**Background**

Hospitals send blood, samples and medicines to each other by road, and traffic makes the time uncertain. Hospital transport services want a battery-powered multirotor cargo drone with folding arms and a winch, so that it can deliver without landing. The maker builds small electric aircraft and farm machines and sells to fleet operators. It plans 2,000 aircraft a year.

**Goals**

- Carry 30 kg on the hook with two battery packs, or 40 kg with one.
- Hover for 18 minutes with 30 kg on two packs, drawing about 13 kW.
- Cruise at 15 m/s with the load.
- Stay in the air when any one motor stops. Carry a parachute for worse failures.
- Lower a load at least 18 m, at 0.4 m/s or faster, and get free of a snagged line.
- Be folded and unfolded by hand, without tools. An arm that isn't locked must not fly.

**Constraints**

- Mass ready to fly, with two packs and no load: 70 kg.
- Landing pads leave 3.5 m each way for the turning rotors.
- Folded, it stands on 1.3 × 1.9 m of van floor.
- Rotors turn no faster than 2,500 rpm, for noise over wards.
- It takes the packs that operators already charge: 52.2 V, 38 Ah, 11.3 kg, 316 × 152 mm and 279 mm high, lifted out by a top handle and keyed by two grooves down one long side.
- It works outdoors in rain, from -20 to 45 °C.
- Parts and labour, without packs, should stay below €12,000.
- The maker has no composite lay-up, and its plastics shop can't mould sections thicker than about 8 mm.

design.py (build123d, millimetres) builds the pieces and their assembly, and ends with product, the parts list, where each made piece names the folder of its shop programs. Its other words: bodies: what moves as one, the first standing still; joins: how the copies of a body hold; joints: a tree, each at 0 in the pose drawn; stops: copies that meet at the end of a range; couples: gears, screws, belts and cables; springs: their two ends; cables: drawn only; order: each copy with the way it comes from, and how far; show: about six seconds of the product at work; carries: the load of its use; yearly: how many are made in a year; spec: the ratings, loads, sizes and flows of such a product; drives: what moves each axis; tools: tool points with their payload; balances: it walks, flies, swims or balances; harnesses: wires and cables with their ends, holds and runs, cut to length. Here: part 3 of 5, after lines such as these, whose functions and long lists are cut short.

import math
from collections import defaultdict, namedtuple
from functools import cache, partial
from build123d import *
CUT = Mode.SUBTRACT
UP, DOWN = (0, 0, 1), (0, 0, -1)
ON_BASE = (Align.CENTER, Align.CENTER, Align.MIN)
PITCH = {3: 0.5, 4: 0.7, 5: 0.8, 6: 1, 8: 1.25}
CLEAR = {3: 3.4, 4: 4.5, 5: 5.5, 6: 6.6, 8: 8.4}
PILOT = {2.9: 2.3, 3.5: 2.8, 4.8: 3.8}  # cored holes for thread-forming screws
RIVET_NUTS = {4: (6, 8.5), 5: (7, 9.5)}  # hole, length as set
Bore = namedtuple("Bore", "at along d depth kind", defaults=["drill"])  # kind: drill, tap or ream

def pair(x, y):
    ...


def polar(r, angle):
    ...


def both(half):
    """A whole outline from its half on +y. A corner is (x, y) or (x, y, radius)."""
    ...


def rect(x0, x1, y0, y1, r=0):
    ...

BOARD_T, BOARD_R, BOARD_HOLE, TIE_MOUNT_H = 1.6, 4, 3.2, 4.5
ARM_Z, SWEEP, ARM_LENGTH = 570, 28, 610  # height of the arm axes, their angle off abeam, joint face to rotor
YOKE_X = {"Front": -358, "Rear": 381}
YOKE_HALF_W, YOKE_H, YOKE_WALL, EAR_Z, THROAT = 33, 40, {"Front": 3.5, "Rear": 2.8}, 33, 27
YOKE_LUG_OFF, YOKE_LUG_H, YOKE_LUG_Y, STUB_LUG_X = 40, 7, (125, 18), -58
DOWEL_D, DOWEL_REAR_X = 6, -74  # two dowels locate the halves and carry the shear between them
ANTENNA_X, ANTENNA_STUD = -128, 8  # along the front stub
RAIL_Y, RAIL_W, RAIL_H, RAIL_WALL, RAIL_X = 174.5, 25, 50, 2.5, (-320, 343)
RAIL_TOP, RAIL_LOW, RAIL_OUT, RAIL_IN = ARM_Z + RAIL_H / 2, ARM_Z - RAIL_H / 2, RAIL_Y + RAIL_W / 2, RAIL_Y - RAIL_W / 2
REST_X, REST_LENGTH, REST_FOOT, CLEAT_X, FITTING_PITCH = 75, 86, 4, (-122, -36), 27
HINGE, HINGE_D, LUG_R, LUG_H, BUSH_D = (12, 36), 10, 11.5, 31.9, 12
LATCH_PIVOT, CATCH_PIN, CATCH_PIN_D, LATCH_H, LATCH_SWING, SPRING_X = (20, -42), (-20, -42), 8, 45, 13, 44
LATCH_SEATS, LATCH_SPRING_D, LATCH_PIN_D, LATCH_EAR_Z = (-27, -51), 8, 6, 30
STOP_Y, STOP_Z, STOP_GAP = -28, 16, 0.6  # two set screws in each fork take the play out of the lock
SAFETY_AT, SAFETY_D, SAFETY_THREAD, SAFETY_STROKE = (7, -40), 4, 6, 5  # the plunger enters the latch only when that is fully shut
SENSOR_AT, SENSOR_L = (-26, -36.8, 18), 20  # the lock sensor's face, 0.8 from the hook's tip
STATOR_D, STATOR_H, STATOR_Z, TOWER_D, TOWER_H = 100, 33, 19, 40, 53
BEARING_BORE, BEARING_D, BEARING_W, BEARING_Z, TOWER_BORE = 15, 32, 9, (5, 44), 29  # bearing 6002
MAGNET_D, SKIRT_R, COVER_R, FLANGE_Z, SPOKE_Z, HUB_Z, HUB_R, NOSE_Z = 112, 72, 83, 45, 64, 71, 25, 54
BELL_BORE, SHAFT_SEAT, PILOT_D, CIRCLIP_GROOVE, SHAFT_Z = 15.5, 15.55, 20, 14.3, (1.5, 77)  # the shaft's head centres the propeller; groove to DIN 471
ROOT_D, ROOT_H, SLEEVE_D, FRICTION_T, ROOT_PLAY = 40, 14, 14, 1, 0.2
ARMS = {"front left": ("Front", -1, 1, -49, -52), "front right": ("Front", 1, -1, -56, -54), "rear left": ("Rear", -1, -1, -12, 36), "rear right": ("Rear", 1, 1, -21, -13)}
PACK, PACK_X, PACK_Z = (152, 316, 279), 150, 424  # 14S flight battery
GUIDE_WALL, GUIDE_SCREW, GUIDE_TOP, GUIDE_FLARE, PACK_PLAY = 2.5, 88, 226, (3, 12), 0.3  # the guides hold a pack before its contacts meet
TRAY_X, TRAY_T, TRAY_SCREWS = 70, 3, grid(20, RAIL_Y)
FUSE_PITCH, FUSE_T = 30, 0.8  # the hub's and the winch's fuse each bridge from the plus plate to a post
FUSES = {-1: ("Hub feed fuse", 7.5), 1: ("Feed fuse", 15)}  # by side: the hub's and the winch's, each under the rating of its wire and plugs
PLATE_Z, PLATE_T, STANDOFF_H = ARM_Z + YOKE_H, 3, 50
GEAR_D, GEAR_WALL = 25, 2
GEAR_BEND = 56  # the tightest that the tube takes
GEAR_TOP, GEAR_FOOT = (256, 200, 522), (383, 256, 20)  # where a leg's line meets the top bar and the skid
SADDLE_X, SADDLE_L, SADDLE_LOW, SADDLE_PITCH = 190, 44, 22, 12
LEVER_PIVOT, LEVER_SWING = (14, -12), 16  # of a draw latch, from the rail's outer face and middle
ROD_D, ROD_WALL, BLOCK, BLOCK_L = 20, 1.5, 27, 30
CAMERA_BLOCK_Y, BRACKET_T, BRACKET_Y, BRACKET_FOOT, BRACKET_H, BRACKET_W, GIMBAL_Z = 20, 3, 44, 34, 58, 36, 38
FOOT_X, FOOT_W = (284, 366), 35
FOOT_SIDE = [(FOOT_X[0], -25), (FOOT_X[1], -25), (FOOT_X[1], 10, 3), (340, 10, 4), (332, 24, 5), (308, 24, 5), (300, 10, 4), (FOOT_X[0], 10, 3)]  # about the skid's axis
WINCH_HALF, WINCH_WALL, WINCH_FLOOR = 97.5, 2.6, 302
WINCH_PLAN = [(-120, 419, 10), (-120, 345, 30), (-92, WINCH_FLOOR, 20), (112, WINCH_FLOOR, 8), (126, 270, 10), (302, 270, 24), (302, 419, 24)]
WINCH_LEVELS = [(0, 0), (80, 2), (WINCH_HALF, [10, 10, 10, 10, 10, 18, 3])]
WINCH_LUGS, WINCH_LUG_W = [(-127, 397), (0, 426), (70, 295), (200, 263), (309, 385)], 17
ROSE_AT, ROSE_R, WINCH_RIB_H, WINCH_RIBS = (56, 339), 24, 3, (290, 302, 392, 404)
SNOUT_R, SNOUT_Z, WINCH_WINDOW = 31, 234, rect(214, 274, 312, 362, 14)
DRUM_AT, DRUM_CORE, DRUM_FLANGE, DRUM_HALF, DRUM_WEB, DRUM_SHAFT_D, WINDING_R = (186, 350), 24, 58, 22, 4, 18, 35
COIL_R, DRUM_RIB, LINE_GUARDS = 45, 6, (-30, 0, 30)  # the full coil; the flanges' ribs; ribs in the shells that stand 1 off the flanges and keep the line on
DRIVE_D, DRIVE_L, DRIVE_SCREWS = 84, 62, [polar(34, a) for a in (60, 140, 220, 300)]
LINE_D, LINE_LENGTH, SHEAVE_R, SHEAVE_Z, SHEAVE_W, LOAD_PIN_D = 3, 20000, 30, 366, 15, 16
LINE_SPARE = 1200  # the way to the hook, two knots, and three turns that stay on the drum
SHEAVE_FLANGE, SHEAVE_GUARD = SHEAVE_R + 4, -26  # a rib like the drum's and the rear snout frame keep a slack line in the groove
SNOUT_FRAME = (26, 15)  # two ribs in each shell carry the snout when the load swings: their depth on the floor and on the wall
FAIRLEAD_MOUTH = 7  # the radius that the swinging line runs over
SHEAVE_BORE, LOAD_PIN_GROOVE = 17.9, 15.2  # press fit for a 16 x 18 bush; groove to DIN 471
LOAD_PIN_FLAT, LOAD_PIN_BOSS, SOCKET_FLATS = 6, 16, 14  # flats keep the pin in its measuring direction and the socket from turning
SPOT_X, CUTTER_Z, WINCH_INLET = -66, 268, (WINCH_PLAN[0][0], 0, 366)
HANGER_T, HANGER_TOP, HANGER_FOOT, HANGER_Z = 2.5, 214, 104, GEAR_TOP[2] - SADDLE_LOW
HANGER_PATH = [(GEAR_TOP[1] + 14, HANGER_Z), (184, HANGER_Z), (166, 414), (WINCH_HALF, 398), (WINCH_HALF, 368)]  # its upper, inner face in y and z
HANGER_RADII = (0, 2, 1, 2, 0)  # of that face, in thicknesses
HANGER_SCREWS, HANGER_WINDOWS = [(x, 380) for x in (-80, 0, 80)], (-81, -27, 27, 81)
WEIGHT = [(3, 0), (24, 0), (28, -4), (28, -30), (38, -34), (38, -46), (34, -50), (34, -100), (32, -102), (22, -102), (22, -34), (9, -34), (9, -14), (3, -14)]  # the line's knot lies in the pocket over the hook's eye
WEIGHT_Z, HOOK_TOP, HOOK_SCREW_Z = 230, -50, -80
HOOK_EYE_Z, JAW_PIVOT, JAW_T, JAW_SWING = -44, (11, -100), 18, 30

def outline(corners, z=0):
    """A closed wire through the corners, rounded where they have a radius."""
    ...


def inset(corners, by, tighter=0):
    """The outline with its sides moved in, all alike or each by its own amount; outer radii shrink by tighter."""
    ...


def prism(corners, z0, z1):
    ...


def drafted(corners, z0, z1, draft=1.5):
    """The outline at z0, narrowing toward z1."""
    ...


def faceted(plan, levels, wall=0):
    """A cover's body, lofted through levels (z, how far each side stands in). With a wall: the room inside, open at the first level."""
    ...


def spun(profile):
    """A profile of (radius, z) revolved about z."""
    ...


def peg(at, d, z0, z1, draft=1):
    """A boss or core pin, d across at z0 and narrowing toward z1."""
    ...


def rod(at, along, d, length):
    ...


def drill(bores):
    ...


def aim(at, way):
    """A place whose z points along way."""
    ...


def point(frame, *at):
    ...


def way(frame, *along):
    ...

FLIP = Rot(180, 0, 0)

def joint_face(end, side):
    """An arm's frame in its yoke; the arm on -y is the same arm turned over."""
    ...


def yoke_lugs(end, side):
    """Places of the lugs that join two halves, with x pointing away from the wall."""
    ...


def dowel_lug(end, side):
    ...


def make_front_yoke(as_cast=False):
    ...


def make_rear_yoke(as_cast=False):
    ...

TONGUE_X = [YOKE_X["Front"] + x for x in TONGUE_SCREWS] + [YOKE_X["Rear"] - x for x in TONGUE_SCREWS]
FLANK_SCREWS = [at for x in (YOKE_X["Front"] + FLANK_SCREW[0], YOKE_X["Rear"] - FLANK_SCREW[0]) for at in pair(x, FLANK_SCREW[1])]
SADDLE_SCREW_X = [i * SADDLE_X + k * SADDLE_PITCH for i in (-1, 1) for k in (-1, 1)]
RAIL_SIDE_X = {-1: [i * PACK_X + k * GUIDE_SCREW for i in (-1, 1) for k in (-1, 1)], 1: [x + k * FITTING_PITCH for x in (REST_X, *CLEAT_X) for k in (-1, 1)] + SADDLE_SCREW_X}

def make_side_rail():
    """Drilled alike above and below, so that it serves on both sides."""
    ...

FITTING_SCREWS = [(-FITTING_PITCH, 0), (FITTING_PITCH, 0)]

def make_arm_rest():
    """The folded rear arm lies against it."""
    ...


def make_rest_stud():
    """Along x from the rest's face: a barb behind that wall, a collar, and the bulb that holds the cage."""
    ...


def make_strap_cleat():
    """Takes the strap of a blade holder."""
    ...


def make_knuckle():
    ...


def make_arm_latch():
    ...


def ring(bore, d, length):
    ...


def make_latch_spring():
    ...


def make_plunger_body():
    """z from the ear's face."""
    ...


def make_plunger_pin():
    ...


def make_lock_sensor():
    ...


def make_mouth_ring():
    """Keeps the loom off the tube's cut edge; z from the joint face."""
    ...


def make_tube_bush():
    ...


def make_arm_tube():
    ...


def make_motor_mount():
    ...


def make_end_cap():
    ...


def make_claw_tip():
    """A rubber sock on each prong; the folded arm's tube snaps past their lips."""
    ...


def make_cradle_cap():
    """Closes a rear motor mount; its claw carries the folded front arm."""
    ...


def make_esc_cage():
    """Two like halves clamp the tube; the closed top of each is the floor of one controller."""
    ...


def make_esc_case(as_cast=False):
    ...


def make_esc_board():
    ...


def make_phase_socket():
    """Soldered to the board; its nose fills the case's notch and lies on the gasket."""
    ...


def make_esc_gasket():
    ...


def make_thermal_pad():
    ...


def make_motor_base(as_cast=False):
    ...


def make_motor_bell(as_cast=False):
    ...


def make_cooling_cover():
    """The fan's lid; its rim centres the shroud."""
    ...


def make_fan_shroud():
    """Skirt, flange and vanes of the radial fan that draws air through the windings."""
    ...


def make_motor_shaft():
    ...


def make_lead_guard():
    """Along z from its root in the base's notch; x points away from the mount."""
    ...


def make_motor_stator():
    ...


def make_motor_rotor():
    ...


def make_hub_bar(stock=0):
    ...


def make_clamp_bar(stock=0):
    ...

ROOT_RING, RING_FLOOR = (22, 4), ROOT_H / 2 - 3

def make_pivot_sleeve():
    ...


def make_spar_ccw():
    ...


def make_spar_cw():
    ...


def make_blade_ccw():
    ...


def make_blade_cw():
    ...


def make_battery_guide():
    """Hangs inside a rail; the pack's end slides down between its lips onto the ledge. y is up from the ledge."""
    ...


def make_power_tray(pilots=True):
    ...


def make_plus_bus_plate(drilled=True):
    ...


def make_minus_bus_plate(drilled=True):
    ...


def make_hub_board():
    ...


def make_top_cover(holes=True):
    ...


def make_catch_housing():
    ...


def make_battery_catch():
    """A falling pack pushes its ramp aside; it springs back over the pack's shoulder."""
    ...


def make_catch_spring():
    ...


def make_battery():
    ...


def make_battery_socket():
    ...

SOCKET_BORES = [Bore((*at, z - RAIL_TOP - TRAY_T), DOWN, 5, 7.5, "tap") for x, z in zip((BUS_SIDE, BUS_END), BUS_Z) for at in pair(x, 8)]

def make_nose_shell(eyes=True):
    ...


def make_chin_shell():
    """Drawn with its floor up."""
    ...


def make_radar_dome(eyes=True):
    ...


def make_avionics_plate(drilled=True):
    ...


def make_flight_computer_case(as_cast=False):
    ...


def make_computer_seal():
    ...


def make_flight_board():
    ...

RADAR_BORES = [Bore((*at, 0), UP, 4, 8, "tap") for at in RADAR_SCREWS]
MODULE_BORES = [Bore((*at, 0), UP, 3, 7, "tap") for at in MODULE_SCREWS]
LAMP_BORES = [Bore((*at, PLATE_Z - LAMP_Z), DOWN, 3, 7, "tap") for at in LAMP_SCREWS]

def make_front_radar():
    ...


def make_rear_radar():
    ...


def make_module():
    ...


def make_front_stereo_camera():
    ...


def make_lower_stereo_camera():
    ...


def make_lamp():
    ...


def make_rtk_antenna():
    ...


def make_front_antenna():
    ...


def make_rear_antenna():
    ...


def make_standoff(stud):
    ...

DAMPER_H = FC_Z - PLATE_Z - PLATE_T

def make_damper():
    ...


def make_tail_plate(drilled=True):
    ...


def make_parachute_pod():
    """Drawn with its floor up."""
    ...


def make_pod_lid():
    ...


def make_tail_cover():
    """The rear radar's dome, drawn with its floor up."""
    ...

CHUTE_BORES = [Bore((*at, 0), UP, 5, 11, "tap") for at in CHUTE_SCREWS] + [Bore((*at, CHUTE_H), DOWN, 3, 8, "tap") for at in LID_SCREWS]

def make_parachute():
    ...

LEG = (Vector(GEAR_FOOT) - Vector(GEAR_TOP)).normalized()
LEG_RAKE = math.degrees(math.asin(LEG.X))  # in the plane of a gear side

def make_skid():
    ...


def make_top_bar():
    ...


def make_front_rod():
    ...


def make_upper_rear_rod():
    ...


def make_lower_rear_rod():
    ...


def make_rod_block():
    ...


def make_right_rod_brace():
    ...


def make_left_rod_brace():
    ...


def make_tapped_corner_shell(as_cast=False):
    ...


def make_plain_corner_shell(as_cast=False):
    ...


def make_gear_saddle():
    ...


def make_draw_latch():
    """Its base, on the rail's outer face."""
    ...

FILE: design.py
def make_draw_latch_lever():
    """Its claw lies under the saddle's lip and holds the gear up while the screws go in or come out."""
    low, (y, z) = -RAIL_H / 2 - 3.1, LEVER_PIVOT
    with BuildPart() as lever:
        add(Plane.YZ * prism([(12.3, 22), (9, -8), (9, -18, 2), (16.3, -22), (16.3, low), (12.4, low), (12.4, low - 3), (20, low - 3, 2), (20, -8, 4), (15, -3), (15, 8), (18, 10, 1), (17, 22, 2)], -17, 17))
        add(Plane.YZ * prism(rect(0, 25, z - 5.5, z + 5.5), -5.2, 5.2), mode=CUT)
        drill([Bore((-17, y, z), (1, 0, 0), 4.1, 34), *(Bore((k * SADDLE_PITCH, 0, 0), (0, 1, 0), 8, 25) for k in (-1, 1))])
    return lever.part


def foot_channel():
    """The skid's straight and its bend, open toward the bend's inside."""
    r, start = GEAR_D / 2 + 0.05, GEAR_FOOT[0] - GEAR_BEND * math.tan(math.radians(90 + LEG_RAKE) / 2)
    with BuildSketch(Plane.YZ.offset(start)) as section:
        Circle(r)
        Rectangle(2 * r, 45, align=(Align.CENTER, Align.MIN))
    face = section.sketch.face()
    return Solid.extrude(face, (FOOT_X[0] - start, 0, 0)).fuse(Solid.revolve(face, 60, Axis((start, 0, GEAR_BEND), (0, -1, 0))))


def make_foot():
    """Follows the skid's bend. Its sole is ridged by the gear's lean, so that one half lies flat on either side."""
    lean, y = -LEG.Y / LEG.Z, FOOT_W / 2
    ridge = -GEAR_FOOT[2] * math.hypot(1, lean)
    with BuildPart() as foot:
        add(Plane.YZ * prism([(0, ridge), (y, ridge + y * lean, 3), (y, 30), (-y, 30), (-y, ridge + y * lean, 3)], *FOOT_X))
        add(Plane.XZ * prism(FOOT_SIDE, -y, y), mode=Mode.INTERSECT)
        add(foot_channel(), mode=CUT)
    return foot.part


GIMBAL_SCREWS = [(-9, GIMBAL_Z), (9, GIMBAL_Z)]
GIMBAL_BORES = [Bore((0, y, 0), (-1, 0, 0), 3, 7, "tap") for y, _ in GIMBAL_SCREWS]


def make_camera_bracket():
    t, x = BRACKET_T, BRACKET_Y
    with BuildPart() as bracket:
        side = Face(outline([(-BRACKET_FOOT, 0), (x + t, 0, 2 * t), (x + t, BRACKET_H), (x, BRACKET_H), (x, t, t), (-BRACKET_FOOT, t)]))
        extrude(Plane.XZ * side, BRACKET_W / 2, both=True)
        drill(Bore((k * CAMERA_BLOCK_Y, 0, 0), UP, CLEAR[5], t) for k in (-1, 1))
        drill(Bore((x, *at), (1, 0, 0), CLEAR[3], t) for at in GIMBAL_SCREWS)
    return bracket.part


def make_gimbal_motor():
    with BuildPart() as motor:
        add(rod((0, 0, 0), (-1, 0, 0), 32, 20))
        drill(GIMBAL_BORES + [Bore((-20, 0, 0), (1, 0, 0), 8, 10)])
    return motor.part


def make_pilot_camera():
    with BuildPart() as camera:
        Box(42, 38, 38)
        fillet(camera.edges(), 7)
        add(rod((20, 0, 0), (1, 0, 0), 28, BRACKET_Y - 40.1))
        add(rod((20, 0, 0), (1, 0, 0), 7.95, BRACKET_Y - 30.1))
        add(spun([(0, 18), (13, 18), (13, 28), (10, 28), (9, 26), (0, 27)]))  # lens
    return camera.part


# ======== Winch ========

HANGER_SLOPE = Plane((0, *HANGER_PATH[2]), (1, 0, 0), (0, HANGER_PATH[2][1] - HANGER_Z, HANGER_PATH[1][0] - HANGER_PATH[2][0]))
HANGER_RUN = math.dist(HANGER_PATH[1], HANGER_PATH[2])
HANGER_CUTOUTS = [rect(x - 17, x + 17, 16, 42, 4) for x in HANGER_WINDOWS]
HANGER_TAPER = [(HANGER_FOOT, 8), (HANGER_TOP, HANGER_RUN - 10)]  # on the slope


def make_winch_hanger():
    t, radii = HANGER_T, HANGER_RADII
    under = inset([(300, HANGER_Z + 50), *HANGER_PATH, (300, HANGER_PATH[-1][1])], [0, t, t, t, t, 0, 0])[1:-1]
    under[0] = (HANGER_PATH[0][0], HANGER_Z - t)
    side = [(*p, r * t) for p, r in zip(HANGER_PATH, radii)] + [(*p[:2], (3 - r) % 3 * t) for p, r in zip(under, radii)][::-1]
    with BuildPart() as hanger:
        extrude(Plane.YZ * Face(outline(side)), HANGER_TOP, both=True)
        for k in (-1, 1):
            waste = [(HANGER_FOOT, -90), *HANGER_TAPER, (HANGER_TOP + 5, HANGER_TAPER[1][1]), (HANGER_TOP + 5, -90)]
            add(HANGER_SLOPE * prism([(k * x, y) for x, y in waste], -10, 90), mode=CUT)
        add([HANGER_SLOPE * prism(window, -t - 1, 1) for window in HANGER_CUTOUTS], mode=CUT)
        drill(Bore((x, GEAR_TOP[1], HANGER_Z), DOWN, CLEAR[5], t) for x in SADDLE_SCREW_X)
        drill(Bore((x, WINCH_HALF, z), (0, 1, 0), CLEAR[5], t) for x, z in HANGER_SCREWS)
    return hanger.part


SHEAVE_AT = (SHEAVE_R, SHEAVE_Z)


def handed(corners, hand):
    return [(hand * c[0], *c[1:]) for c in corners]


def winch_body(hand, wall=0):
    """A shell's outside or its room. y is the height, z points away from the parting."""
    snout = faceted(rect(-SNOUT_R, SNOUT_R, SNOUT_Z, 330, 5), [(0, 0), (16, 0.5), (SNOUT_R, [1, 14, 1, 14])], wall)
    return faceted(handed(WINCH_PLAN, hand), WINCH_LEVELS, wall).fuse(snout)


def shell_rib(hand, x, y0, y1):
    """From the parting to the wall, between two heights."""
    return drafted(rect(x - 0.6, x + 0.6, *sorted((y0, y1))), 0, WINCH_HALF, -0.5) & winch_body(hand, 1)


def guard_reach(flange, x):
    """Where a rib at x from a wheel's axis ends, 1 off its flanges."""
    return math.sqrt((flange + 1) ** 2 - max(abs(x) - 0.8, 0) ** 2)


def snout_frame(hand, x):
    """Over a wall of the snout: along the floor, up the shell's wall and back under its top."""
    (floor, wall), roof = SNOUT_FRAME, SHEAVE_Z + guard_reach(SHEAVE_FLANGE, 0)
    room = [(WINCH_FLOOR + floor, -1), (WINCH_FLOOR + floor + 1, WINCH_HALF - wall, 14), (roof - 1, WINCH_HALF - wall, 14), (roof, -1)]
    return shell_rib(hand, x, WINCH_FLOOR + 1, WINCH_PLAN[0][1]) - Plane.YZ * prism(room, x - 3, x + 3)


def winch_shell(hand):
    top, inner, r = WINCH_HALF, WINCH_HALF - WINCH_WALL, WINCH_LUG_W / 2
    (drum, sheave), lugs, hangers = handed([DRUM_AT, SHEAVE_AT], hand), handed(WINCH_LUGS, hand), handed(HANGER_SCREWS, hand)
    with BuildPart() as shell:
        add(winch_body(hand))
        add([drafted(rect(x - r, x + r, y - r, y + r, 5), 0, 4, 1) for x, y in lugs])
        add(winch_body(hand, WINCH_WALL), mode=CUT)
        with Locations((hand * ROSE_AT[0], ROSE_AT[1], top - 0.5)):  # a ring with spokes stiffens the wall by the load pin
            add(spun([(ROSE_R - 0.8, 0), (ROSE_R + 0.8, 0), (ROSE_R + 0.65, WINCH_RIB_H + 0.5), (ROSE_R - 0.65, WINCH_RIB_H + 0.5)]))
            with PolarLocations(0, 3, 0, 180):
                add(drafted(rect(-ROSE_R, ROSE_R, -0.75, 0.75), 0, WINCH_RIB_H, 2))
        add([drafted(handed(rect(140, 276, z - 0.8, z + 0.8), hand), top - 0.5, top + WINCH_RIB_H, 2) for z in WINCH_RIBS])
        add([peg(at, 9.6, top - 1, top - 15) for at in hangers])
        add(peg(sheave, LOAD_PIN_D + 7, top - 1, top - LOAD_PIN_BOSS))
        add([shell_rib(hand, drum[0] + x, drum[1] + k * guard_reach(DRUM_FLANGE, x), drum[1] + k * 90) for x in LINE_GUARDS for k in (-1, 1)])
        add([snout_frame(hand, k * (SNOUT_R - WINCH_WALL / 2)) for k in (-1, 1)])
        add(shell_rib(hand, sheave[0] + hand * SHEAVE_GUARD, SHEAVE_Z + guard_reach(SHEAVE_FLANGE, SHEAVE_GUARD), WINCH_PLAN[0][1]))
        add(rod((0, SNOUT_Z - 2, 0), (0, 1, 0), 16.2, 8), mode=CUT)  # fairlead
        add(rod((hand * SPOT_X, WINCH_FLOOR - 3, 0), (0, 1, 0), 20.2, 9), mode=CUT)
        add(rod((hand * (WINCH_INLET[0] - 2), WINCH_INLET[2], 0), (hand, 0, 0), 16.2, 8) & prism(rect(-130, 130, 300, 400), -1, SOCKET_FLATS / 2 + 0.1), mode=CUT)
        seat = peg(sheave, LOAD_PIN_D + 0.3, top - LOAD_PIN_BOSS, inner, 0.5)
        add(seat & prism(rect(-60, 60, 300, SHEAVE_Z + (LOAD_PIN_FLAT + 0.1 if hand < 0 else LOAD_PIN_D)), 0, top), mode=CUT)
        if hand > 0:  # the seat of the drum's bearing
            add(peg(drum, BEARING_D + 6, top - 1, inner - BEARING_W - 3))
            add([peg(drum, BEARING_D - 0.08, inner - BEARING_W - 3, inner - 3, 0), peg(drum, BEARING_D - 3, inner - 3, inner, 1)], mode=CUT)
        else:
            drill(Bore((drum[0] - x, drum[1] + y, top), DOWN, CLEAR[5], WINCH_WALL) for x, y in DRIVE_SCREWS)
            drill(Bore((b.at[0], SNOUT_Z + 6 + b.at[2], SNOUT_R), DOWN, CLEAR[3], WINCH_WALL) for b in CUTTER_BORES)
        add(prism(handed(WINCH_WINDOW, hand), inner - 0.2, top), mode=CUT)
        drill(Bore((*at, 0), UP, CLEAR[4], 4) for at in lugs)
        drill(Bore((*at, top), DOWN, PILOT[4.8], 15) for at in hangers)
    return shell.part


def make_left_winch_shell():
    return winch_shell(1)


def make_right_winch_shell():
    return winch_shell(-1)


DRUM_OUTSIDE = [(DRUM_CORE - 0.5, 0), (DRUM_CORE, DRUM_HALF - 3, 1), (DRUM_FLANGE, DRUM_HALF - 3)]
DRUM_SCREWS = [polar(15, a) for a in (45, 135, 225, 315)]


def make_drum_half():
    bore, face = DRUM_SHAFT_D / 2 + 0.1, DRUM_HALF - 1
    with BuildPart() as drum:
        add(spun([(bore, 0), *DRUM_OUTSIDE, (DRUM_FLANGE - 0.1, DRUM_HALF), (DRUM_CORE + 0.5, DRUM_HALF), (DRUM_CORE + 0.3, DRUM_HALF + DRUM_RIB), (DRUM_CORE - 2.6, DRUM_HALF + DRUM_RIB),
                  (DRUM_CORE - 3.5, DRUM_WEB, 1), (bore + 0.14, DRUM_WEB)]))
        taper = spun([(DRUM_CORE - 1, face), (DRUM_FLANGE - 2, face), (DRUM_FLANGE - 2.1, DRUM_HALF + 0.5), (DRUM_CORE - 1, face + DRUM_RIB)])
        with PolarLocations(0, 12, 15):
            add(drafted(rect(0, DRUM_FLANGE, -1.3, 1.3), face, DRUM_HALF + DRUM_RIB, 2) & taper)
        add(peg((DRUM_CORE + 5, 0), 5, DRUM_HALF, DRUM_OUTSIDE[-1][1], 3), mode=CUT)  # the line's end is knotted behind this hole
        add([peg(at, CLEAR[4] + 0.3, DRUM_WEB, 0, 2) for at in DRUM_SCREWS], mode=CUT)
    return drum.part


def make_line_coil():
    with BuildPart() as coil:
        z = DRUM_HALF - 3.05
        add(spun([(DRUM_CORE, -z, 2), (COIL_R, -z, 2), (COIL_R, z, 2), (DRUM_CORE, z, 2), (DRUM_CORE - 0.48, 0)]))
    return coil.part


DRIVE_BORES = [Bore((*at, 0), UP, 5, 9, "tap") for at in DRIVE_SCREWS]
DRIVE_Y = WINCH_HALF - WINCH_WALL
OUTPUT_BORES = [Bore((*at, DRIVE_Y - DRUM_WEB), DOWN, 4, 8, "tap") for at in DRUM_SCREWS]


def make_winch_drive():
    with BuildPart() as drive:
        add(spun([(0, 0), (DRIVE_D / 2, 0), (DRIVE_D / 2, 36), (35, 38), (35, DRIVE_L, 2), (10, DRIVE_L), (10, DRIVE_L - 20), (0, DRIVE_L - 20)]))
        drill(DRIVE_BORES)
    return drive.part


def make_winch_output():
    """The drive's flanged output shaft; z from the drive's back."""
    r, j, face, seat, end = DRUM_SHAFT_D / 2, BEARING_BORE / 2 - 0.015, DRIVE_Y - DRUM_WEB, 2 * DRIVE_Y - BEARING_W - 3, 2 * DRIVE_Y - 2
    with BuildPart() as shaft:
        add(spun([(0, DRIVE_L - 19.95), (9.97, DRIVE_L - 19.95), (9.97, face - 8), (19, face - 8), (19, face), (r, face), (r, seat), (j, seat), (j, end - 1), (j - 1, end), (0, end)]))
        drill(OUTPUT_BORES)
    return shaft.part


def make_sheave():
    w = SHEAVE_W / 2
    with BuildPart() as sheave:
        add(spun(both([(SHEAVE_BORE / 2, w), (SHEAVE_FLANGE, w), (SHEAVE_FLANGE, 2.5), (SHEAVE_R - LINE_D / 2, 2.5, 2.4)])))
    return sheave.part


def make_load_pin():
    r, w, end = LOAD_PIN_D / 2, SHEAVE_W / 2 + 0.2, DRIVE_Y - 0.05
    with BuildPart() as pin:
        add(spun([(0, -end), (r, -end), (r, -50), (11, -50), (11, -w), (r, -w), (r, w), (LOAD_PIN_GROOVE / 2, w), (LOAD_PIN_GROOVE / 2, w + 1.1), (r, w + 1.1), (r, end - 0.5), (r - 0.5, end), (0, end)]))
        add(prism(rect(-r, r, LOAD_PIN_FLAT, r), -end, LOAD_PIN_BOSS - end), mode=CUT)
    return pin.part


FAIRLEAD = [(3.5, -3, FAIRLEAD_MOUTH), (13, -3), (13, -0.05), (8, -0.05), (8, 3.1), (13, 3.1), (13, 6), (3.5, 6)]


def make_fairlead():
    with BuildPart() as fairlead:
        add(spun(FAIRLEAD))
    return fairlead.part


WEIGHT_BORES = [Bore((k * 34, 0, HOOK_SCREW_Z), (-k, 0, 0), CLEAR[5], 13) for k in (-1, 1)]
HOOK_BORES = [Bore((k * 21.9, 0, HOOK_SCREW_Z), (-k, 0, 0), 5, 10, "tap") for k in (-1, 1)]


def make_counterweight():
    with BuildPart() as weight:
        add(spun(WEIGHT))
        drill(WEIGHT_BORES)
    return weight.part


def jaw(hand):
    return Plane.XZ * prism(handed([(4.5, -100), (17.5, -100), (17.5, -108), (25, -114, 4), (25, -142, 9), (0.3, -142), (0.3, -130), (9, -130, 6), (9, -113, 3), (4.5, -108)], hand), -JAW_T / 2, JAW_T / 2)


def make_hook():
    """Its body, with the swivel eye and the fixed jaw."""
    (x, z), y = JAW_PIVOT, JAW_T / 2 + 0.2
    with BuildPart() as hook:
        add([rod((0, 0, HOOK_TOP), DOWN, 43.8, 56), rod((0, -3, HOOK_EYE_Z), (0, 1, 0), 16, 6), jaw(-1)])
        add(prism(rect(1, 25, -y, y), -110, z + 8), mode=CUT)
        add(rod((x, -y, z), (0, 1, 0), 6, 2 * y))
        drill([*HOOK_BORES, Bore((0, -3, HOOK_EYE_Z), (0, 1, 0), 7, 6)])
    return hook.part


def make_hook_jaw():
    at = (JAW_PIVOT[0], -JAW_T / 2, JAW_PIVOT[1])
    with BuildPart() as piece:
        add([jaw(1), rod(at, (0, 1, 0), 13, JAW_T)])
        drill([Bore(at, (0, 1, 0), 6.1, JAW_T)])
    return piece.part


def make_line_cutter():
    """Lies in the snout, on the fairlead."""
    w = SNOUT_R - WINCH_WALL
    with BuildPart() as cutter:
        add(prism([(26, 14), (14, w), (-14, w), (-26, 14), (-26, -12), (-14, -26), (14, -26), (26, -12)], 0, CUTTER_Z - SNOUT_Z - 6))
        Cylinder(5, 80, mode=CUT)
        drill(CUTTER_BORES)
    return cutter.part


CUTTER_BORES = [Bore((x, SNOUT_R - WINCH_WALL, 16), (0, -1, 0), 3, 7, "tap") for x in (-8, 8)]


def make_winch_socket():
    """Its groove sits in the wall between the two shells."""
    with BuildPart() as socket:
        add(spun([(0, -14), (7, -14), (7, -6), (11, -6), (11, -3.1), (8, -3.1), (8, 0.05), (11, 0.05), (11, 3), (6, 3), (6, 13), (0, 13)]))
        add([prism(rect(*sorted((k * SOCKET_FLATS / 2, k * 9)), -9, 9), -3.1, 0.05) for k in (-1, 1)], mode=CUT)
    return socket.part


def make_load_lamp():
    with BuildPart() as lamp:
        add(spun([(0, 7), (14, 7), (14, 3.1), (10, 3.1), (10, -0.05), (16, -0.05), (24, -4), (24, -24), (31, -30), (31, -54, 4), (18, -62), (12, -72, 6), (0, -74)]))
    return lamp.part


# ======== Standard parts ========

HEADS = {"ISO4762": {3: (5.5, 3, 2.5), 4: (7, 4, 3), 5: (8.5, 5, 4), 6: (10, 6, 5), 8: (13, 8, 6)}, "ISO7380": {3: (5.7, 1.65, 2), 4: (7.6, 2.2, 2.5), 5: (9.5, 2.75, 3)},
         "TAPPING": {2.9: (5.5, 2.4, 2), 3.5: (6.6, 2.9, 2.5), 4.8: (9.1, 4, 3)}}  # across, high, socket
NUTS = {4: (7, 3.2, 5), 5: (8, 4.7, 6.2), 6: (10, 5.2, 7), 8: (13, 6.8, 9.2)}  # ISO 10511: across flats, hexagon, whole height
WASHERS = {5: (5.3, 10, 1), 6: (6.4, 12, 1.6), 8: (8.4, 16, 1.6)}  # ISO 7089
SHOULDER_SCREWS = {6: (5, 9.5, 10, 4.5), 8: (6, 11, 13, 5.5), 10: (8, 13, 16, 7)}  # ISO 7379, by shoulder: thread, its length, head, its height
RIVET_NUT_THREAD = 3.5  # where it starts under the face


def hex_socket(z, across, depth):
    add(prism([polar(across / math.sqrt(3), a) for a in range(0, 360, 60)], z - depth, z), mode=CUT)


def make_screw(standard, d, length):
    head, h, key = HEADS[standard][d]
    tip = [(0.1 * d, -length), (d / 2, 0.8 * d - length)] if standard == "TAPPING" else [(0.38 * d, -length), (d / 2, 0.12 * d - length)]
    crown = {"ISO4762": [(head / 2, 0.9 * h), (0.45 * head, h)], "ISO7380": [(head / 2, 0.15 * h), (0.45 * head, 0.4 * h), (0.23 * head, h)], "TAPPING": [(head / 2, 0.58 * h), (0.33 * head, h)]}
    with BuildPart() as screw:
        add(spun([(0, -length), *tip, (d / 2, 0), (head / 2, 0), *crown[standard], (0, h)]))
        hex_socket(h, key, 0.55 * h)
    return screw.part


def make_nut(d):
    flats, h, top = NUTS[d]
    with BuildPart() as nut:
        with BuildSketch():
            RegularPolygon(flats / 2, 6, major_radius=False)
        extrude(amount=h)
        add(peg((0, 0), 0.94 * flats, h, top, 15))
        Cylinder(d / 2, top, align=ON_BASE, mode=CUT)
    return nut.part


def make_set_screw(d, length):
    with BuildPart() as screw:
        add(spun([(0, -length), (0.38 * d, -length), (d / 2, 0.12 * d - length), (d / 2, 0), (0, 0)]))
        hex_socket(0, d / 2, 0.78 * d)
    return screw.part


def make_rivet_nut(d):
    """As set, with its bulge behind the rail's wall."""
    r, length, start = RIVET_NUTS[d][0] / 2, RIVET_NUTS[d][1], RIVET_NUT_THREAD
    with BuildPart() as nut:
        add(spun([(r - 0.6, 0), (r, 0), (r, -RAIL_WALL), (r + 0.9, -RAIL_WALL), (r + 0.9, -start), (r, -start), (r, -length), (d / 2, -length), (d / 2, -start), (r - 0.6, -start)]))
    return nut.part


def make_dowel():
    with BuildPart() as dowel:
        Cylinder(DOWEL_D / 2, 2 * YOKE_LUG_H, align=ON_BASE)
        chamfer(dowel.edges().filter_by(GeomType.CIRCLE), 0.6)
    return dowel.part


def make_insert():
    with BuildPart() as insert:
        add(spun(rect(2.5, 3, -8, 0)))
    return insert.part


def make_o_ring():
    with BuildPart() as o_ring:
        Torus(sum(ROOT_RING) / 2, ROOT_RING[1] / 2)
    return o_ring.part


def make_fuse():
    with BuildPart() as fuse:
        add(prism(rect(-6, 6, -20.5, 20.5, 2), 0, FUSE_T))
        Box(12, 16, 7, align=ON_BASE)
        drill(Bore((*at, 0), UP, CLEAR[5], FUSE_T) for at in pair(0, FUSE_PITCH / 2))
    return fuse.part


def make_shoulder_screw(d, length):
    (thread, run, head, h), r = SHOULDER_SCREWS[d], d / 2 - 0.01
    with BuildPart() as screw:
        add(spun([(0, -length - run), (thread / 2, -length - run), (thread / 2, -length), (r, -length), (r, 0), (head / 2, 0), (head / 2, h, 0.8), (0, h)]))
        hex_socket(h, d / 2, 0.55 * h)
    return screw.part

def make_hinge_bush():
    with BuildPart() as bush:
        add(spun([(HINGE_D / 2 + 0.01, -12), (BUSH_D / 2 - 0.3, -12), (BUSH_D / 2 + 0.02, -11), (BUSH_D / 2 + 0.02, 0), (9, 0), (9, 0.3), (7.8, 1), (HINGE_D / 2 + 0.5, 1), (HINGE_D / 2 + 0.01, 0.5)]))
    return bush.part


def make_tube_plug(d, wall):
    r, stem = d / 2 - 0.2, d / 2 - wall + 0.03
    with BuildPart() as plug:
        add(spun([(0, 0), (stem - 1.5, 0), (stem - 1.5, -10), (stem - 0.6, -10), (stem, -8.5), (stem, 0), (r, 0), (r, 3, 1.5), (0, 3)]))
    return plug.part


def make_tie_mount():
    with BuildPart() as mount:
        Box(19, 19, 1.2, align=ON_BASE)
        add(drafted(rect(-5, 5, -4, 4), 1.2, TIE_MOUNT_H, 8))
        add(prism(rect(-2.4, 2.4, -5, 5), 1.2, 3), mode=CUT)
    return mount.part


def make_circlip(groove):
    with BuildPart() as clip:
        with BuildSketch():
            Circle(0.67 * groove)
            Circle(groove / 2, mode=CUT)
            with Locations((0.6 * groove, 0)):
                Rectangle(6, 2, mode=CUT)
        extrude(amount=1)
    return clip.part


# ======== Pieces ========

AL, CAST, SHEET, NYLON, STAINLESS = "aluminium 6061-T6", "aluminium A380", "aluminium 5052-H32", "PA6-GF30", "stainless steel 304"
BLACK, BLACK_PLASTIC, WHITE, PALE, GREY, SILVER = "#1b1c1e paint", "#1d1e21 plastic", "#e9edee plastic", "#d9dde2 paint", "#9aa1a9 plastic", "#c4c8cd paint"
SPRING_STEEL = "stainless spring steel 301"
SHAPES, PIECES = {}, {}


def made(name, shape, material, finish, bores=()):
    SHAPES[name] = shape
    PIECES[name] = {"folder": shape.__name__.removeprefix("make_"), "material": material, "finish": finish, **({"threads": tapped(bores)} if bores else {})}


def bought(name, shape, what, **more):
    SHAPES[name], PIECES[name] = shape, {"bought": what, **more}


def tapped(bores):
    return [{"male": False, "d": b.d, "pitch": PITCH[b.d], "from": b.at, "to": tuple(Vector(b.at) + Vector(b.along) * b.depth)} for b in bores if b.kind == "tap"]


def stud(d, z0, z1):
    return [{"male": True, "d": d, "pitch": PITCH[d], "from": (0, 0, z0), "to": (0, 0, z1)}]


made("Front yoke", make_front_yoke, CAST, BLACK)
made("Rear yoke", make_rear_yoke, CAST, BLACK)
made("Side rail", make_side_rail, AL, PALE)
made("Arm rest", make_arm_rest, NYLON, BLACK_PLASTIC)
made("Rest stud", make_rest_stud, "rubber EPDM", "black rubber")
made("Strap cleat", make_strap_cleat, NYLON, "#55595e plastic")
made("Knuckle", make_knuckle, AL, BLACK)
made("Arm latch", make_arm_latch, "aluminium 7075-T6", BLACK)  # the black is dyed hard anodising
made("Latch spring", make_latch_spring, SPRING_STEEL, "stainless steel")
made("Tube bush", make_tube_bush, "rubber EPDM", "black rubber")
made("Motor mount", make_motor_mount, AL, BLACK)
made("End cap", make_end_cap, NYLON, BLACK_PLASTIC)
made("Cradle cap", make_cradle_cap, NYLON, BLACK_PLASTIC)
made("Claw tip", make_claw_tip, "rubber EPDM", "black rubber")
made("ESC cage", make_esc_cage, NYLON, BLACK_PLASTIC)
made("ESC case", make_esc_case, CAST, SILVER)
made("ESC board", make_esc_board, "FR4", "green")
made("ESC gasket", make_esc_gasket, "foam", "black rubber")
made("Thermal pad", make_thermal_pad, "silicone", "grey rubber")
made("Motor base", make_motor_base, CAST, PALE)
made("Lead guard", make_lead_guard, NYLON, "#d9dde2 plastic")
made("Motor bell", make_motor_bell, CAST, PALE)
made("Cooling cover", make_cooling_cover, NYLON, WHITE)
made("Fan shroud", make_fan_shroud, NYLON, "#d9dde2 plastic")
made("Motor shaft", make_motor_shaft, "stainless steel 303", "stainless steel")
made("Hub bar", make_hub_bar, "aluminium 7075-T6", BLACK)
made("Clamp bar", make_clamp_bar, "aluminium 7075-T6", BLACK)
made("Pivot sleeve", make_pivot_sleeve, "sintered stainless steel", "stainless steel")
made("Blade spar CCW", make_spar_ccw, NYLON, "#2a2d36 plastic")
made("Blade spar CW", make_spar_cw, NYLON, "#2a2d36 plastic")
made("Propeller blade CCW", make_blade_ccw, NYLON, "#2a2d36 plastic")
made("Propeller blade CW", make_blade_cw, NYLON, "#2a2d36 plastic")
made("Battery guide", make_battery_guide, NYLON, "#c9cdcf plastic")
made("Power tray", make_power_tray, "PA6-GF30 V0", BLACK_PLASTIC)
made("Plus bus plate", make_plus_bus_plate, "copper", "copper")
made("Minus bus plate", make_minus_bus_plate, "copper", "copper")
made("Hub board", make_hub_board, "FR4", "green")
made("Top cover", make_top_cover, "ASA", WHITE)
made("Catch housing", make_catch_housing, CAST, "#9aa1a9 paint")
made("Battery catch", make_battery_catch, NYLON, BLACK_PLASTIC)
made("Catch spring", make_catch_spring, SPRING_STEEL, "stainless steel")
made("Nose shell", make_nose_shell, "ASA", WHITE)
made("Chin shell", make_chin_shell, "ASA", WHITE)
made("Radar dome", make_radar_dome, "ASA", GREY)
made("Avionics plate", make_avionics_plate, SHEET, "aluminium")
made("Flight computer case", make_flight_computer_case, CAST, "#aab0b7 paint")
made("Computer seal", make_computer_seal, "foam", "black rubber")
made("Flight board", make_flight_board, "FR4", "green")
made("Tail plate", make_tail_plate, SHEET, "aluminium")
made("Parachute pod", make_parachute_pod, "ASA", GREY)
made("Pod lid", make_pod_lid, "ASA", "#aeb4bb plastic")
made("Tail cover", make_tail_cover, "ASA", GREY)
made("Skid", make_skid, AL, BLACK)
made("Top bar", make_top_bar, AL, BLACK)
made("Front rod", make_front_rod, AL, BLACK)
made("Upper rear rod", make_upper_rear_rod, AL, BLACK)
made("Lower rear rod", make_lower_rear_rod, AL, BLACK)
made("Rod block", make_rod_block, AL, BLACK)
made("Right rod brace", make_right_rod_brace, AL, BLACK)
made("Left rod brace", make_left_rod_brace, AL, BLACK)
made("Tapped corner shell", make_tapped_corner_shell, CAST, BLACK)
made("Plain corner shell", make_plain_corner_shell, CAST, BLACK)
made("Gear saddle", make_gear_saddle, AL, BLACK)
made("Foot", make_foot, "rubber EPDM", "black rubber")
made("Camera bracket", make_camera_bracket, SHEET, BLACK)
made("Winch hanger", make_winch_hanger, SHEET, BLACK)
made("Left winch shell", make_left_winch_shell, NYLON, BLACK_PLASTIC)
made("Right winch shell", make_right_winch_shell, NYLON, BLACK_PLASTIC)
made("Drum half", make_drum_half, CAST, PALE)
made("Sheave", make_sheave, "acetal (POM)", BLACK_PLASTIC)
made("Fairlead", make_fairlead, "stainless steel 303", "stainless steel")
made("Counterweight", make_counterweight, "free-cutting steel 11SMnPb30", BLACK)

MOTOR = "frameless outer-rotor BLDC motor set, stator 100 x 33, 48 rpm/V, 52 V 4000 W"
WINCH_DRIVE = "BLDC winch gearmotor 52 V 500 W with 20:1 planetary reducer, 40 N m peak at the output, power-off brake, encoder and fused CAN driver"
GIMBAL = "one-axis gimbal camera 12 V 4 W with direct-drive motor, magnetic encoder and coax video output"
bought("Arm tube", make_arm_tube, "carbon fibre tube 50 x 2, cut and drilled", material="carbon fibre", finish="#2b2c30 plastic", grams=295)
bought("Motor stator", make_motor_stator, MOTOR, material="copper", finish="copper", grams=920)
bought("Motor rotor", make_motor_rotor, MOTOR, material="steel", finish="steel", grams=350)
bought("Bearing inner ring", partial(ring, BEARING_BORE, 21, BEARING_W), "BEARING 6002")
bought("Bearing outer ring", partial(ring, 21.5, BEARING_D, BEARING_W), "BEARING 6002")
bought("Circlip", partial(make_circlip, CIRCLIP_GROOVE), "circlip DIN 471 15 x 1", material=SPRING_STEEL, finish="stainless steel", grams=0.7, flexible=True)
bought("Bearing shim", partial(ring, BEARING_BORE + 0.1, 21, NOSE_Z - TOWER_H), "shim ring DIN 988 15 x 21 x 1, picked for 0.05 of end play", material=STAINLESS, finish="stainless steel", grams=1.3)
for size, sizes in WASHERS.items():
    bought(f"Washer M{size}", partial(ring, *sizes), f"ISO7089 M{size}")
bought("Friction ring", make_o_ring, "ORING 22x4")
bought("Friction washer", partial(ring, SLEEVE_D + 0.2, 39, FRICTION_T), "PTFE thrust washer 14 x 39 x 1", material="PTFE", finish="dark grey plastic", grams=1.9)
PIVOTS = {"Hinge screw": (HINGE_D, 2 * YOKE_H, 64), "Catch pin": (CATCH_PIN_D, 2 * YOKE_H, 39), "Latch pin": (LATCH_PIN_D, 2 * LATCH_EAR_Z, 17)}
for pivot, (size, span, grams) in PIVOTS.items():
    thread, run = SHOULDER_SCREWS[size][:2]
    bought(pivot, partial(make_shoulder_screw, size, span), f"shoulder screw ISO 7379 {size} x {span}, M{thread}, class 12.9, zinc flake", material="alloy steel 42CrMo4", finish="zinc steel",
           grams=grams, threads=stud(thread, -span, -span - run))
for size, (_, run) in RIVET_NUTS.items():
    bought(f"Rivet nut M{size}", partial(make_rivet_nut, size), f"knurled blind rivet nut M{size} with flush head", material="steel", finish="zinc steel", grams=size - 3, set=True,
           threads=tapped([Bore((0, 0, -RIVET_NUT_THREAD), DOWN, size, run - RIVET_NUT_THREAD, "tap")]))
bought("Hinge bush", make_hinge_bush, "flanged PTFE-lined bronze bush 10 x 12 x 13", material="bronze", finish="bronze", grams=5)
bought("Yoke dowel", make_dowel, f"ISO2338 {DOWEL_D}x{2 * YOKE_LUG_H}")
PLUNGER = "spring-loaded index plunger M6 with 4 mm pin and rest position, thread lock"
bought("Safety plunger", make_plunger_body, PLUNGER, material=STAINLESS, finish="stainless steel", grams=4, threads=stud(SAFETY_THREAD, 0, -7))
bought("Safety pin", make_plunger_pin, PLUNGER, material=STAINLESS, finish=BLACK_PLASTIC, grams=5)
bought("Lock sensor", make_lock_sensor, "inductive proximity sensor M5, 12 V, NPN, 1.5 mm on all metals, with lead and thread lock", material=STAINLESS, finish="stainless steel", grams=3, threads=stud(5, 0, -SENSOR_L))
bought("Mouth ring", make_mouth_ring, "open push-in cable bushing for tube 50 x 2", material="PA6", finish=BLACK_PLASTIC, grams=3)
bought("Phase socket", make_phase_socket, "sealed three-pole board socket for 5.5 mm bullet plugs, 100 V 80 A", material=NYLON, finish=BLACK_PLASTIC, grams=18)
bought("Stop screw, thread lock", partial(make_set_screw, 4, 10), "ISO4026 M4x10")
bought("Terminal insert", make_insert, "INSERT M5x8")
for feed, amps in FUSES.values():
    bought(feed, make_fuse, f"bolt-down fuse {amps} A 80 V, M5 holes at 30 mm", material="copper", finish="tan plastic", grams=4)
bought("Battery", make_battery, "lithium-ion battery 14S 52.2 V 38 Ah 1984 Wh with protection, switch, thermistor and CAN fuel gauge", material="PC", finish="#c6cace plastic", grams=11300)
bought("Battery socket", make_battery_socket, "touch-safe blade battery socket 60 V 300 A with M5 terminals and CAN contacts", material=NYLON, finish=BLACK_PLASTIC, grams=130, threads=tapped(SOCKET_BORES))
bought("Front radar", make_front_radar, "rotating phased-array radar 12 V 10 W with two side cameras", material="PC", finish=BLACK_PLASTIC, grams=380, threads=tapped(RADAR_BORES))
bought("Rear radar", make_rear_radar, "rear and downward phased-array radar 12 V 8 W", material="PC", finish=BLACK_PLASTIC, grams=380, threads=tapped(RADAR_BORES))
for module, what in (("RTK receiver", "dual-antenna GNSS RTK receiver 12 V 2 W"), ("Radio", "2.4 and 5.8 GHz video and control radio 12 V 8 W with four coax video inputs"), ("Modem", "4G modem and ADS-B receiver 12 V 3 W")):
    bought(module, make_module, what, material="aluminium", finish="aluminium", grams=55, threads=tapped(MODULE_BORES))
bought("Front stereo camera", make_front_stereo_camera, "forward stereo depth camera 12 V 3 W", material="PC", finish=BLACK_PLASTIC, grams=70, threads=tapped(MODULE_BORES))
bought("Lower stereo camera", make_lower_stereo_camera, "downward stereo depth camera 12 V 3 W", material="PC", finish=BLACK_PLASTIC, grams=55, threads=tapped(MODULE_BORES))
bought("Lamp", make_lamp, "twin LED lamp 12 V 6 W with driver", material="aluminium", finish="dark grey paint", grams=50, threads=tapped(LAMP_BORES))
bought("RTK antenna", make_rtk_antenna, "helical GNSS antenna with M8 stud and coax lead", material="ASA", finish="#34373d plastic", grams=60, threads=stud(8, 0, -ANTENNA_STUD))
bought("Front antenna", make_front_antenna, "dual-band antenna with M8 stud and coax lead", material="ASA", finish="#b4babe plastic", grams=20, threads=stud(8, 0, -ANTENNA_STUD))
bought("Rear antenna", make_rear_antenna, "wide-band antenna with foot and coax lead", material="ASA", finish="#b4babe plastic", grams=45)
bought("Standoff", partial(make_standoff, 9), "hexagon standoff M4 x 50, male and female", material="aluminium", finish="aluminium", grams=7, threads=stud(4, 0, -9) + tapped([Bore((0, 0, STANDOFF_H), DOWN, 4, 10, "tap")]))
bought("Damper", make_damper, "rubber vibration mount 15 x 33, M3 male and female", material="rubber", finish="black rubber", grams=12, threads=stud(3, 0, -PLATE_T) + tapped([Bore((0, 0, DAMPER_H), DOWN, 3, 7, "tap")]))
bought("Parachute", make_parachute, "parachute pack 22 m2 with ejector, controller and backup cell", material="PA6", finish="orange plastic", grams=1650, threads=tapped(CHUTE_BORES))
for piece, shape in (("Draw latch", make_draw_latch), ("Draw latch lever", make_draw_latch_lever)):
    bought(piece, shape, "sprung draw latch with safety catch", material="PA6", finish=BLACK_PLASTIC, grams=20)
bought("Gimbal motor", make_gimbal_motor, GIMBAL, material="aluminium", finish=BLACK, grams=40, threads=tapped(GIMBAL_BORES))
bought("Pilot camera", make_pilot_camera, GIMBAL, material="PC", finish=BLACK_PLASTIC, grams=55)
bought("Winch drive", make_winch_drive, WINCH_DRIVE, material="aluminium", finish="dark grey paint", grams=950, threads=tapped(DRIVE_BORES))
bought("Winch output", make_winch_output, WINCH_DRIVE, material="steel", finish="steel", grams=390, threads=tapped(OUTPUT_BORES))
bought("Line coil", make_line_coil, f"braided UHMWPE line {LINE_D} mm x {(LINE_LENGTH + LINE_SPARE) / 1000} m", material="cord", finish="#c9574a plastic", grams=106)
bought("Load pin", make_load_pin, "load measuring pin 16 mm of hardened stainless steel, 2 kN, with flat and amplifier", material="stainless steel 420", finish="stainless steel", grams=320)
bought("Sheave clip", partial(make_circlip, LOAD_PIN_GROOVE), "circlip DIN 471 16 x 1", material=SPRING_STEEL, finish="stainless steel", grams=0.7, flexible=True)
bought("Sheave bush", partial(ring, LOAD_PIN_D + 0.05, SHEAVE_BORE + 0.08, SHEAVE_W), "PTFE-lined bronze bush 16 x 18 x 15", material="bronze", finish="bronze", grams=7)
bought("Line cutter", make_line_cutter, "hot-wire line cutter 12 V 20 W with swing sensor and top limit sensor", material="PBT-GF30", finish=BLACK_PLASTIC, grams=70, threads=tapped(CUTTER_BORES))
bought("Load lamp", make_load_lamp, "load lamp and warning sounder 12 V 5 W", material="PC", finish=BLACK_PLASTIC, grams=90)
bought("Winch socket", make_winch_socket, "M12 power panel socket, 4 pins, 63 V 16 A, with leads", material="brass", finish="nickel", grams=22)
for size, wall in ((GEAR_D, GEAR_WALL), (ROD_D, ROD_WALL)):
    bought(f"Tube plug {size} mm", partial(make_tube_plug, size, wall), f"push-in plug for tube {size} x {wall}", material="HDPE", finish=BLACK_PLASTIC, grams=2)
bought("Tie mount", make_tie_mount, "self-adhesive cable tie mount 19 x 19", material="PA6", finish=BLACK_PLASTIC, grams=1)
HOOK = "self-releasing cargo hook 40 kg with swivel eye and self-locking jaw"
bought("Hook", make_hook, HOOK, material=STAINLESS, finish="stainless steel", grams=500, threads=tapped(HOOK_BORES))
bought("Hook jaw", make_hook_jaw, HOOK, material=STAINLESS, finish="stainless steel", grams=100)
for size in NUTS:
    bought(f"Lock nut M{size}", partial(make_nut, size), f"ISO10511 M{size}")


# ======== Where each copy goes, and in which order ========

PLACES, BODIES = defaultdict(list), defaultdict(list, frame=[])
ORDER, JOINS, JOINTS, STOPS, SPRINGS, DRIVES, HARNESSES = [], [], [], [], [], [], []
HERE = Location()
SIDES = {1: HERE, -1: Rot(0, 0, 180)}


def place_of(copy):
    piece, _, number = copy.rpartition("-")
    return PLACES[piece][int(number) - 1]


class Bench:
    """The product, or a group that is built aside. Ways are given in the frame of what is put."""

    def __init__(self, name=None, body="frame"):
        self.name, self.body, self.steps = name, body, [] if name else ORDER

    def copy(self, piece, place, body=None):
        PLACES[piece].append(place)
        BODIES[body or self.body].append(name := f"{piece}-{len(PLACES[piece])}")
        return name

    def step(self, copies, frame, along, travel):
        self.steps.append({"put": copies, **({"from": way(frame, *along), "travel": travel} if self.steps else {})})

    def put(self, piece, place, along=UP, travel=80, body=None, **joins):
        name = self.copy(piece, place, body)
        self.step([name], place, along, travel)
        JOINS.extend([name, other, how] for how, other in joins.items())
        return name

    def take(self, group, frame, along, travel):
        ORDER.append({"group": group.name, "steps": group.steps})
        self.step(["@" + group.name], frame, along, travel)

    def screws(self, standard, d, length, frame, spots, z=0, body=None, travel=0):
        size = f"{'M' * (standard != TAPPING)}{d}x{length}"
        lock = ", thread lock" * (standard != TAPPING and size not in WITH_LOCK_NUT)  # a dry nylon patch
        piece = {CAP: "Cap", BUTTON: "Button", TAPPING: "Tapping"}[standard] + f" screw {size}{lock}"
        bought(piece, partial(make_screw, standard, d, length), f"{standard} {size}")
        names = [self.copy(piece, frame * Pos(*at, z), body) for at in spots]
        self.step(names, frame, UP, travel or length + 10)
        return names

    def nuts(self, d, frame, spots, z):
        self.step([self.copy(f"Lock nut M{d}", frame * Pos(*at, z) * FLIP) for at in spots], frame, DOWN, 16)

    def pivot(self, piece, middle):
        """An upright shoulder screw with its washer and lock nut."""
        (d, length, _), at = PIVOTS[piece], Pos(*middle)
        thread, screw = SHOULDER_SCREWS[d][0], self.put(piece, at * Pos(0, 0, length / 2), travel=length + 30)
        self.put(f"Washer M{thread}", at * FLIP * Pos(0, 0, length / 2), travel=30)
        self.nuts(thread, at, CENTRE, -length / 2 - WASHERS[thread][2])
        return screw

    def rivet_nuts(self, d, frame, spots, wall):
        names = [self.copy(f"Rivet nut M{d}", frame * Pos(x, 0)) for x in spots]
        self.step(names, frame, UP, 20)
        JOINS.extend([name, wall, "stake"] for name in names)

    def bearing(self, place, along, turning, travel=80):
        rings = [self.copy("Bearing outer ring", place), self.copy("Bearing inner ring", place, turning)]
        self.step(rings, place, along, travel)
        return rings


CAP, BUTTON, TAPPING, CENTRE = "ISO4762", "ISO7380", "TAPPING", [(0, 0)]
WITH_LOCK_NUT = ("M4x14", "M5x40", "M5x60", "M5x100")
main = Bench()
YOKE_AT = {end: Pos(x, 0, ARM_Z) * SIDES[1 if x > 0 else -1] for end, x in YOKE_X.items()}
ARM_AT = {arm: YOKE_AT[end] * joint_face(end, side if end == "Rear" else -side) for arm, (end, side, *_) in ARMS.items()}
RAIL_AT = {side: Pos(0, side * RAIL_Y, ARM_Z) * (HERE if side > 0 else FLIP) for side in SIDES}
NAMED = {}  # copies that joints and harnesses refer to


def build_frame():
    beams = {}
    for end, at in YOKE_AT.items():
        beam = beams[end] = Bench(f"{end.lower()} crossbeam")
        lower = beam.put(f"{end} yoke", at * FLIP)
        for side in SIDES:
            beam.put("Yoke dowel", at * dowel_lug(end, side) * Pos(0, 0, -YOKE_LUG_H), travel=30, press=lower)
        NAMED[end] = beam.put(f"{end} yoke", at, glue=lower)  # epoxy on the parting face closes the box against torsion
        for half in (at, at * FLIP):
            beam.screws(CAP, 5, 14, half, [point(lug, 0, 0)[:2] for lug in yoke_lugs(end, 1)], YOKE_LUG_H)
        for arm in (a for a in ARMS if ARMS[a][0] == end):
            NAMED[arm, "sensor"] = beam.put("Lock sensor", ARM_AT[arm] * aim(SENSOR_AT, (0, -1, 0)), travel=40)
            NAMED[arm, "catch"] = beam.pivot("Catch pin", point(ARM_AT[arm], *CATCH_PIN))
            for k in (-1, 1):
                NAMED[arm, "stop"] = beam.put("Stop screw, thread lock", ARM_AT[arm] * aim((0, STOP_Y, k * STOP_Z), (1, 0, 0)), travel=20)
    main.take(beams["Front"], HERE, UP, 100)
    for side, at in RAIL_AT.items():
        beam, middle = Bench(f"{'right' if side > 0 else 'left'} rail"), Pos(*at.position)
        rail = NAMED["rail", side] = beam.put("Side rail", at)
        beam.rivet_nuts(4, middle * Pos(0, 0, RAIL_H / 2), [x for x, _ in TRAY_SCREWS[::2]], rail)
        beam.rivet_nuts(5, middle * FLIP * Pos(0, 0, RAIL_H / 2), SADDLE_SCREW_X, rail)
        for k, row in RAIL_SIDE_X.items():
            beam.rivet_nuts(4, at * Rot(-90 * k, 0, 0) * Pos(0, 0, RAIL_W / 2), row, rail)
        main.take(beam, at, (1, 0, 0), 80)
    main.take(beams["Rear"], HERE, (1, 0, 0), 120)
    for side, at in RAIL_AT.items():
        tongues = [(x, 0) for x in TONGUE_X]
        under = Pos(0, side * RAIL_Y, RAIL_LOW)
        JOINS.extend([NAMED["rail", side], f"{end} yoke-{half}", "glue"] for end in YOKE_X for half in (1, 2))
        main.screws(CAP, 5, 14, under, tongues, RAIL_H)
        main.screws(CAP, 5, 14, under * FLIP, tongues[:2])
        NAMED["rear antenna", side] = main.put("Rear antenna", under * Pos(sum(TONGUE_X[2:]) / 2, 0) * SIDES[side], DOWN)
        main.screws(CAP, 5, 14, under * FLIP, tongues[2:], 3)
        face = at * Pos(0, RAIL_W / 2) * Rot(-90, 0, 0)
        main.screws(BUTTON, 4, 12, face, FLANK_SCREWS)
        for piece, x, foot in (("Arm rest", REST_X, REST_FOOT), *(("Strap cleat", x, 3) for x in CLEAT_X)):
            NAMED[piece, side] = main.put(piece, face * Pos(x, 0))
            main.screws(BUTTON, 4, 12, face * Pos(x, 0), FITTING_SCREWS, foot)
        NAMED["stud", side] = main.put("Rest stud", face * Pos(REST_X, 0, REST_LENGTH) * Rot(0, -90, 0), (1, 0, 0), 30, snap=NAMED["Arm rest", side])
        for x in (-PACK_X, PACK_X):
            guide = SIDES[side] * Pos(x, RAIL_IN, PACK_Z) * Rot(90, 0, 0)
            main.put("Battery guide", guide, (0, 1, 0), 220)
            main.screws(BUTTON, 4, 12, guide, [(k * GUIDE_SCREW, ARM_Z - PACK_Z) for k in (-1, 1)], GUIDE_WALL)
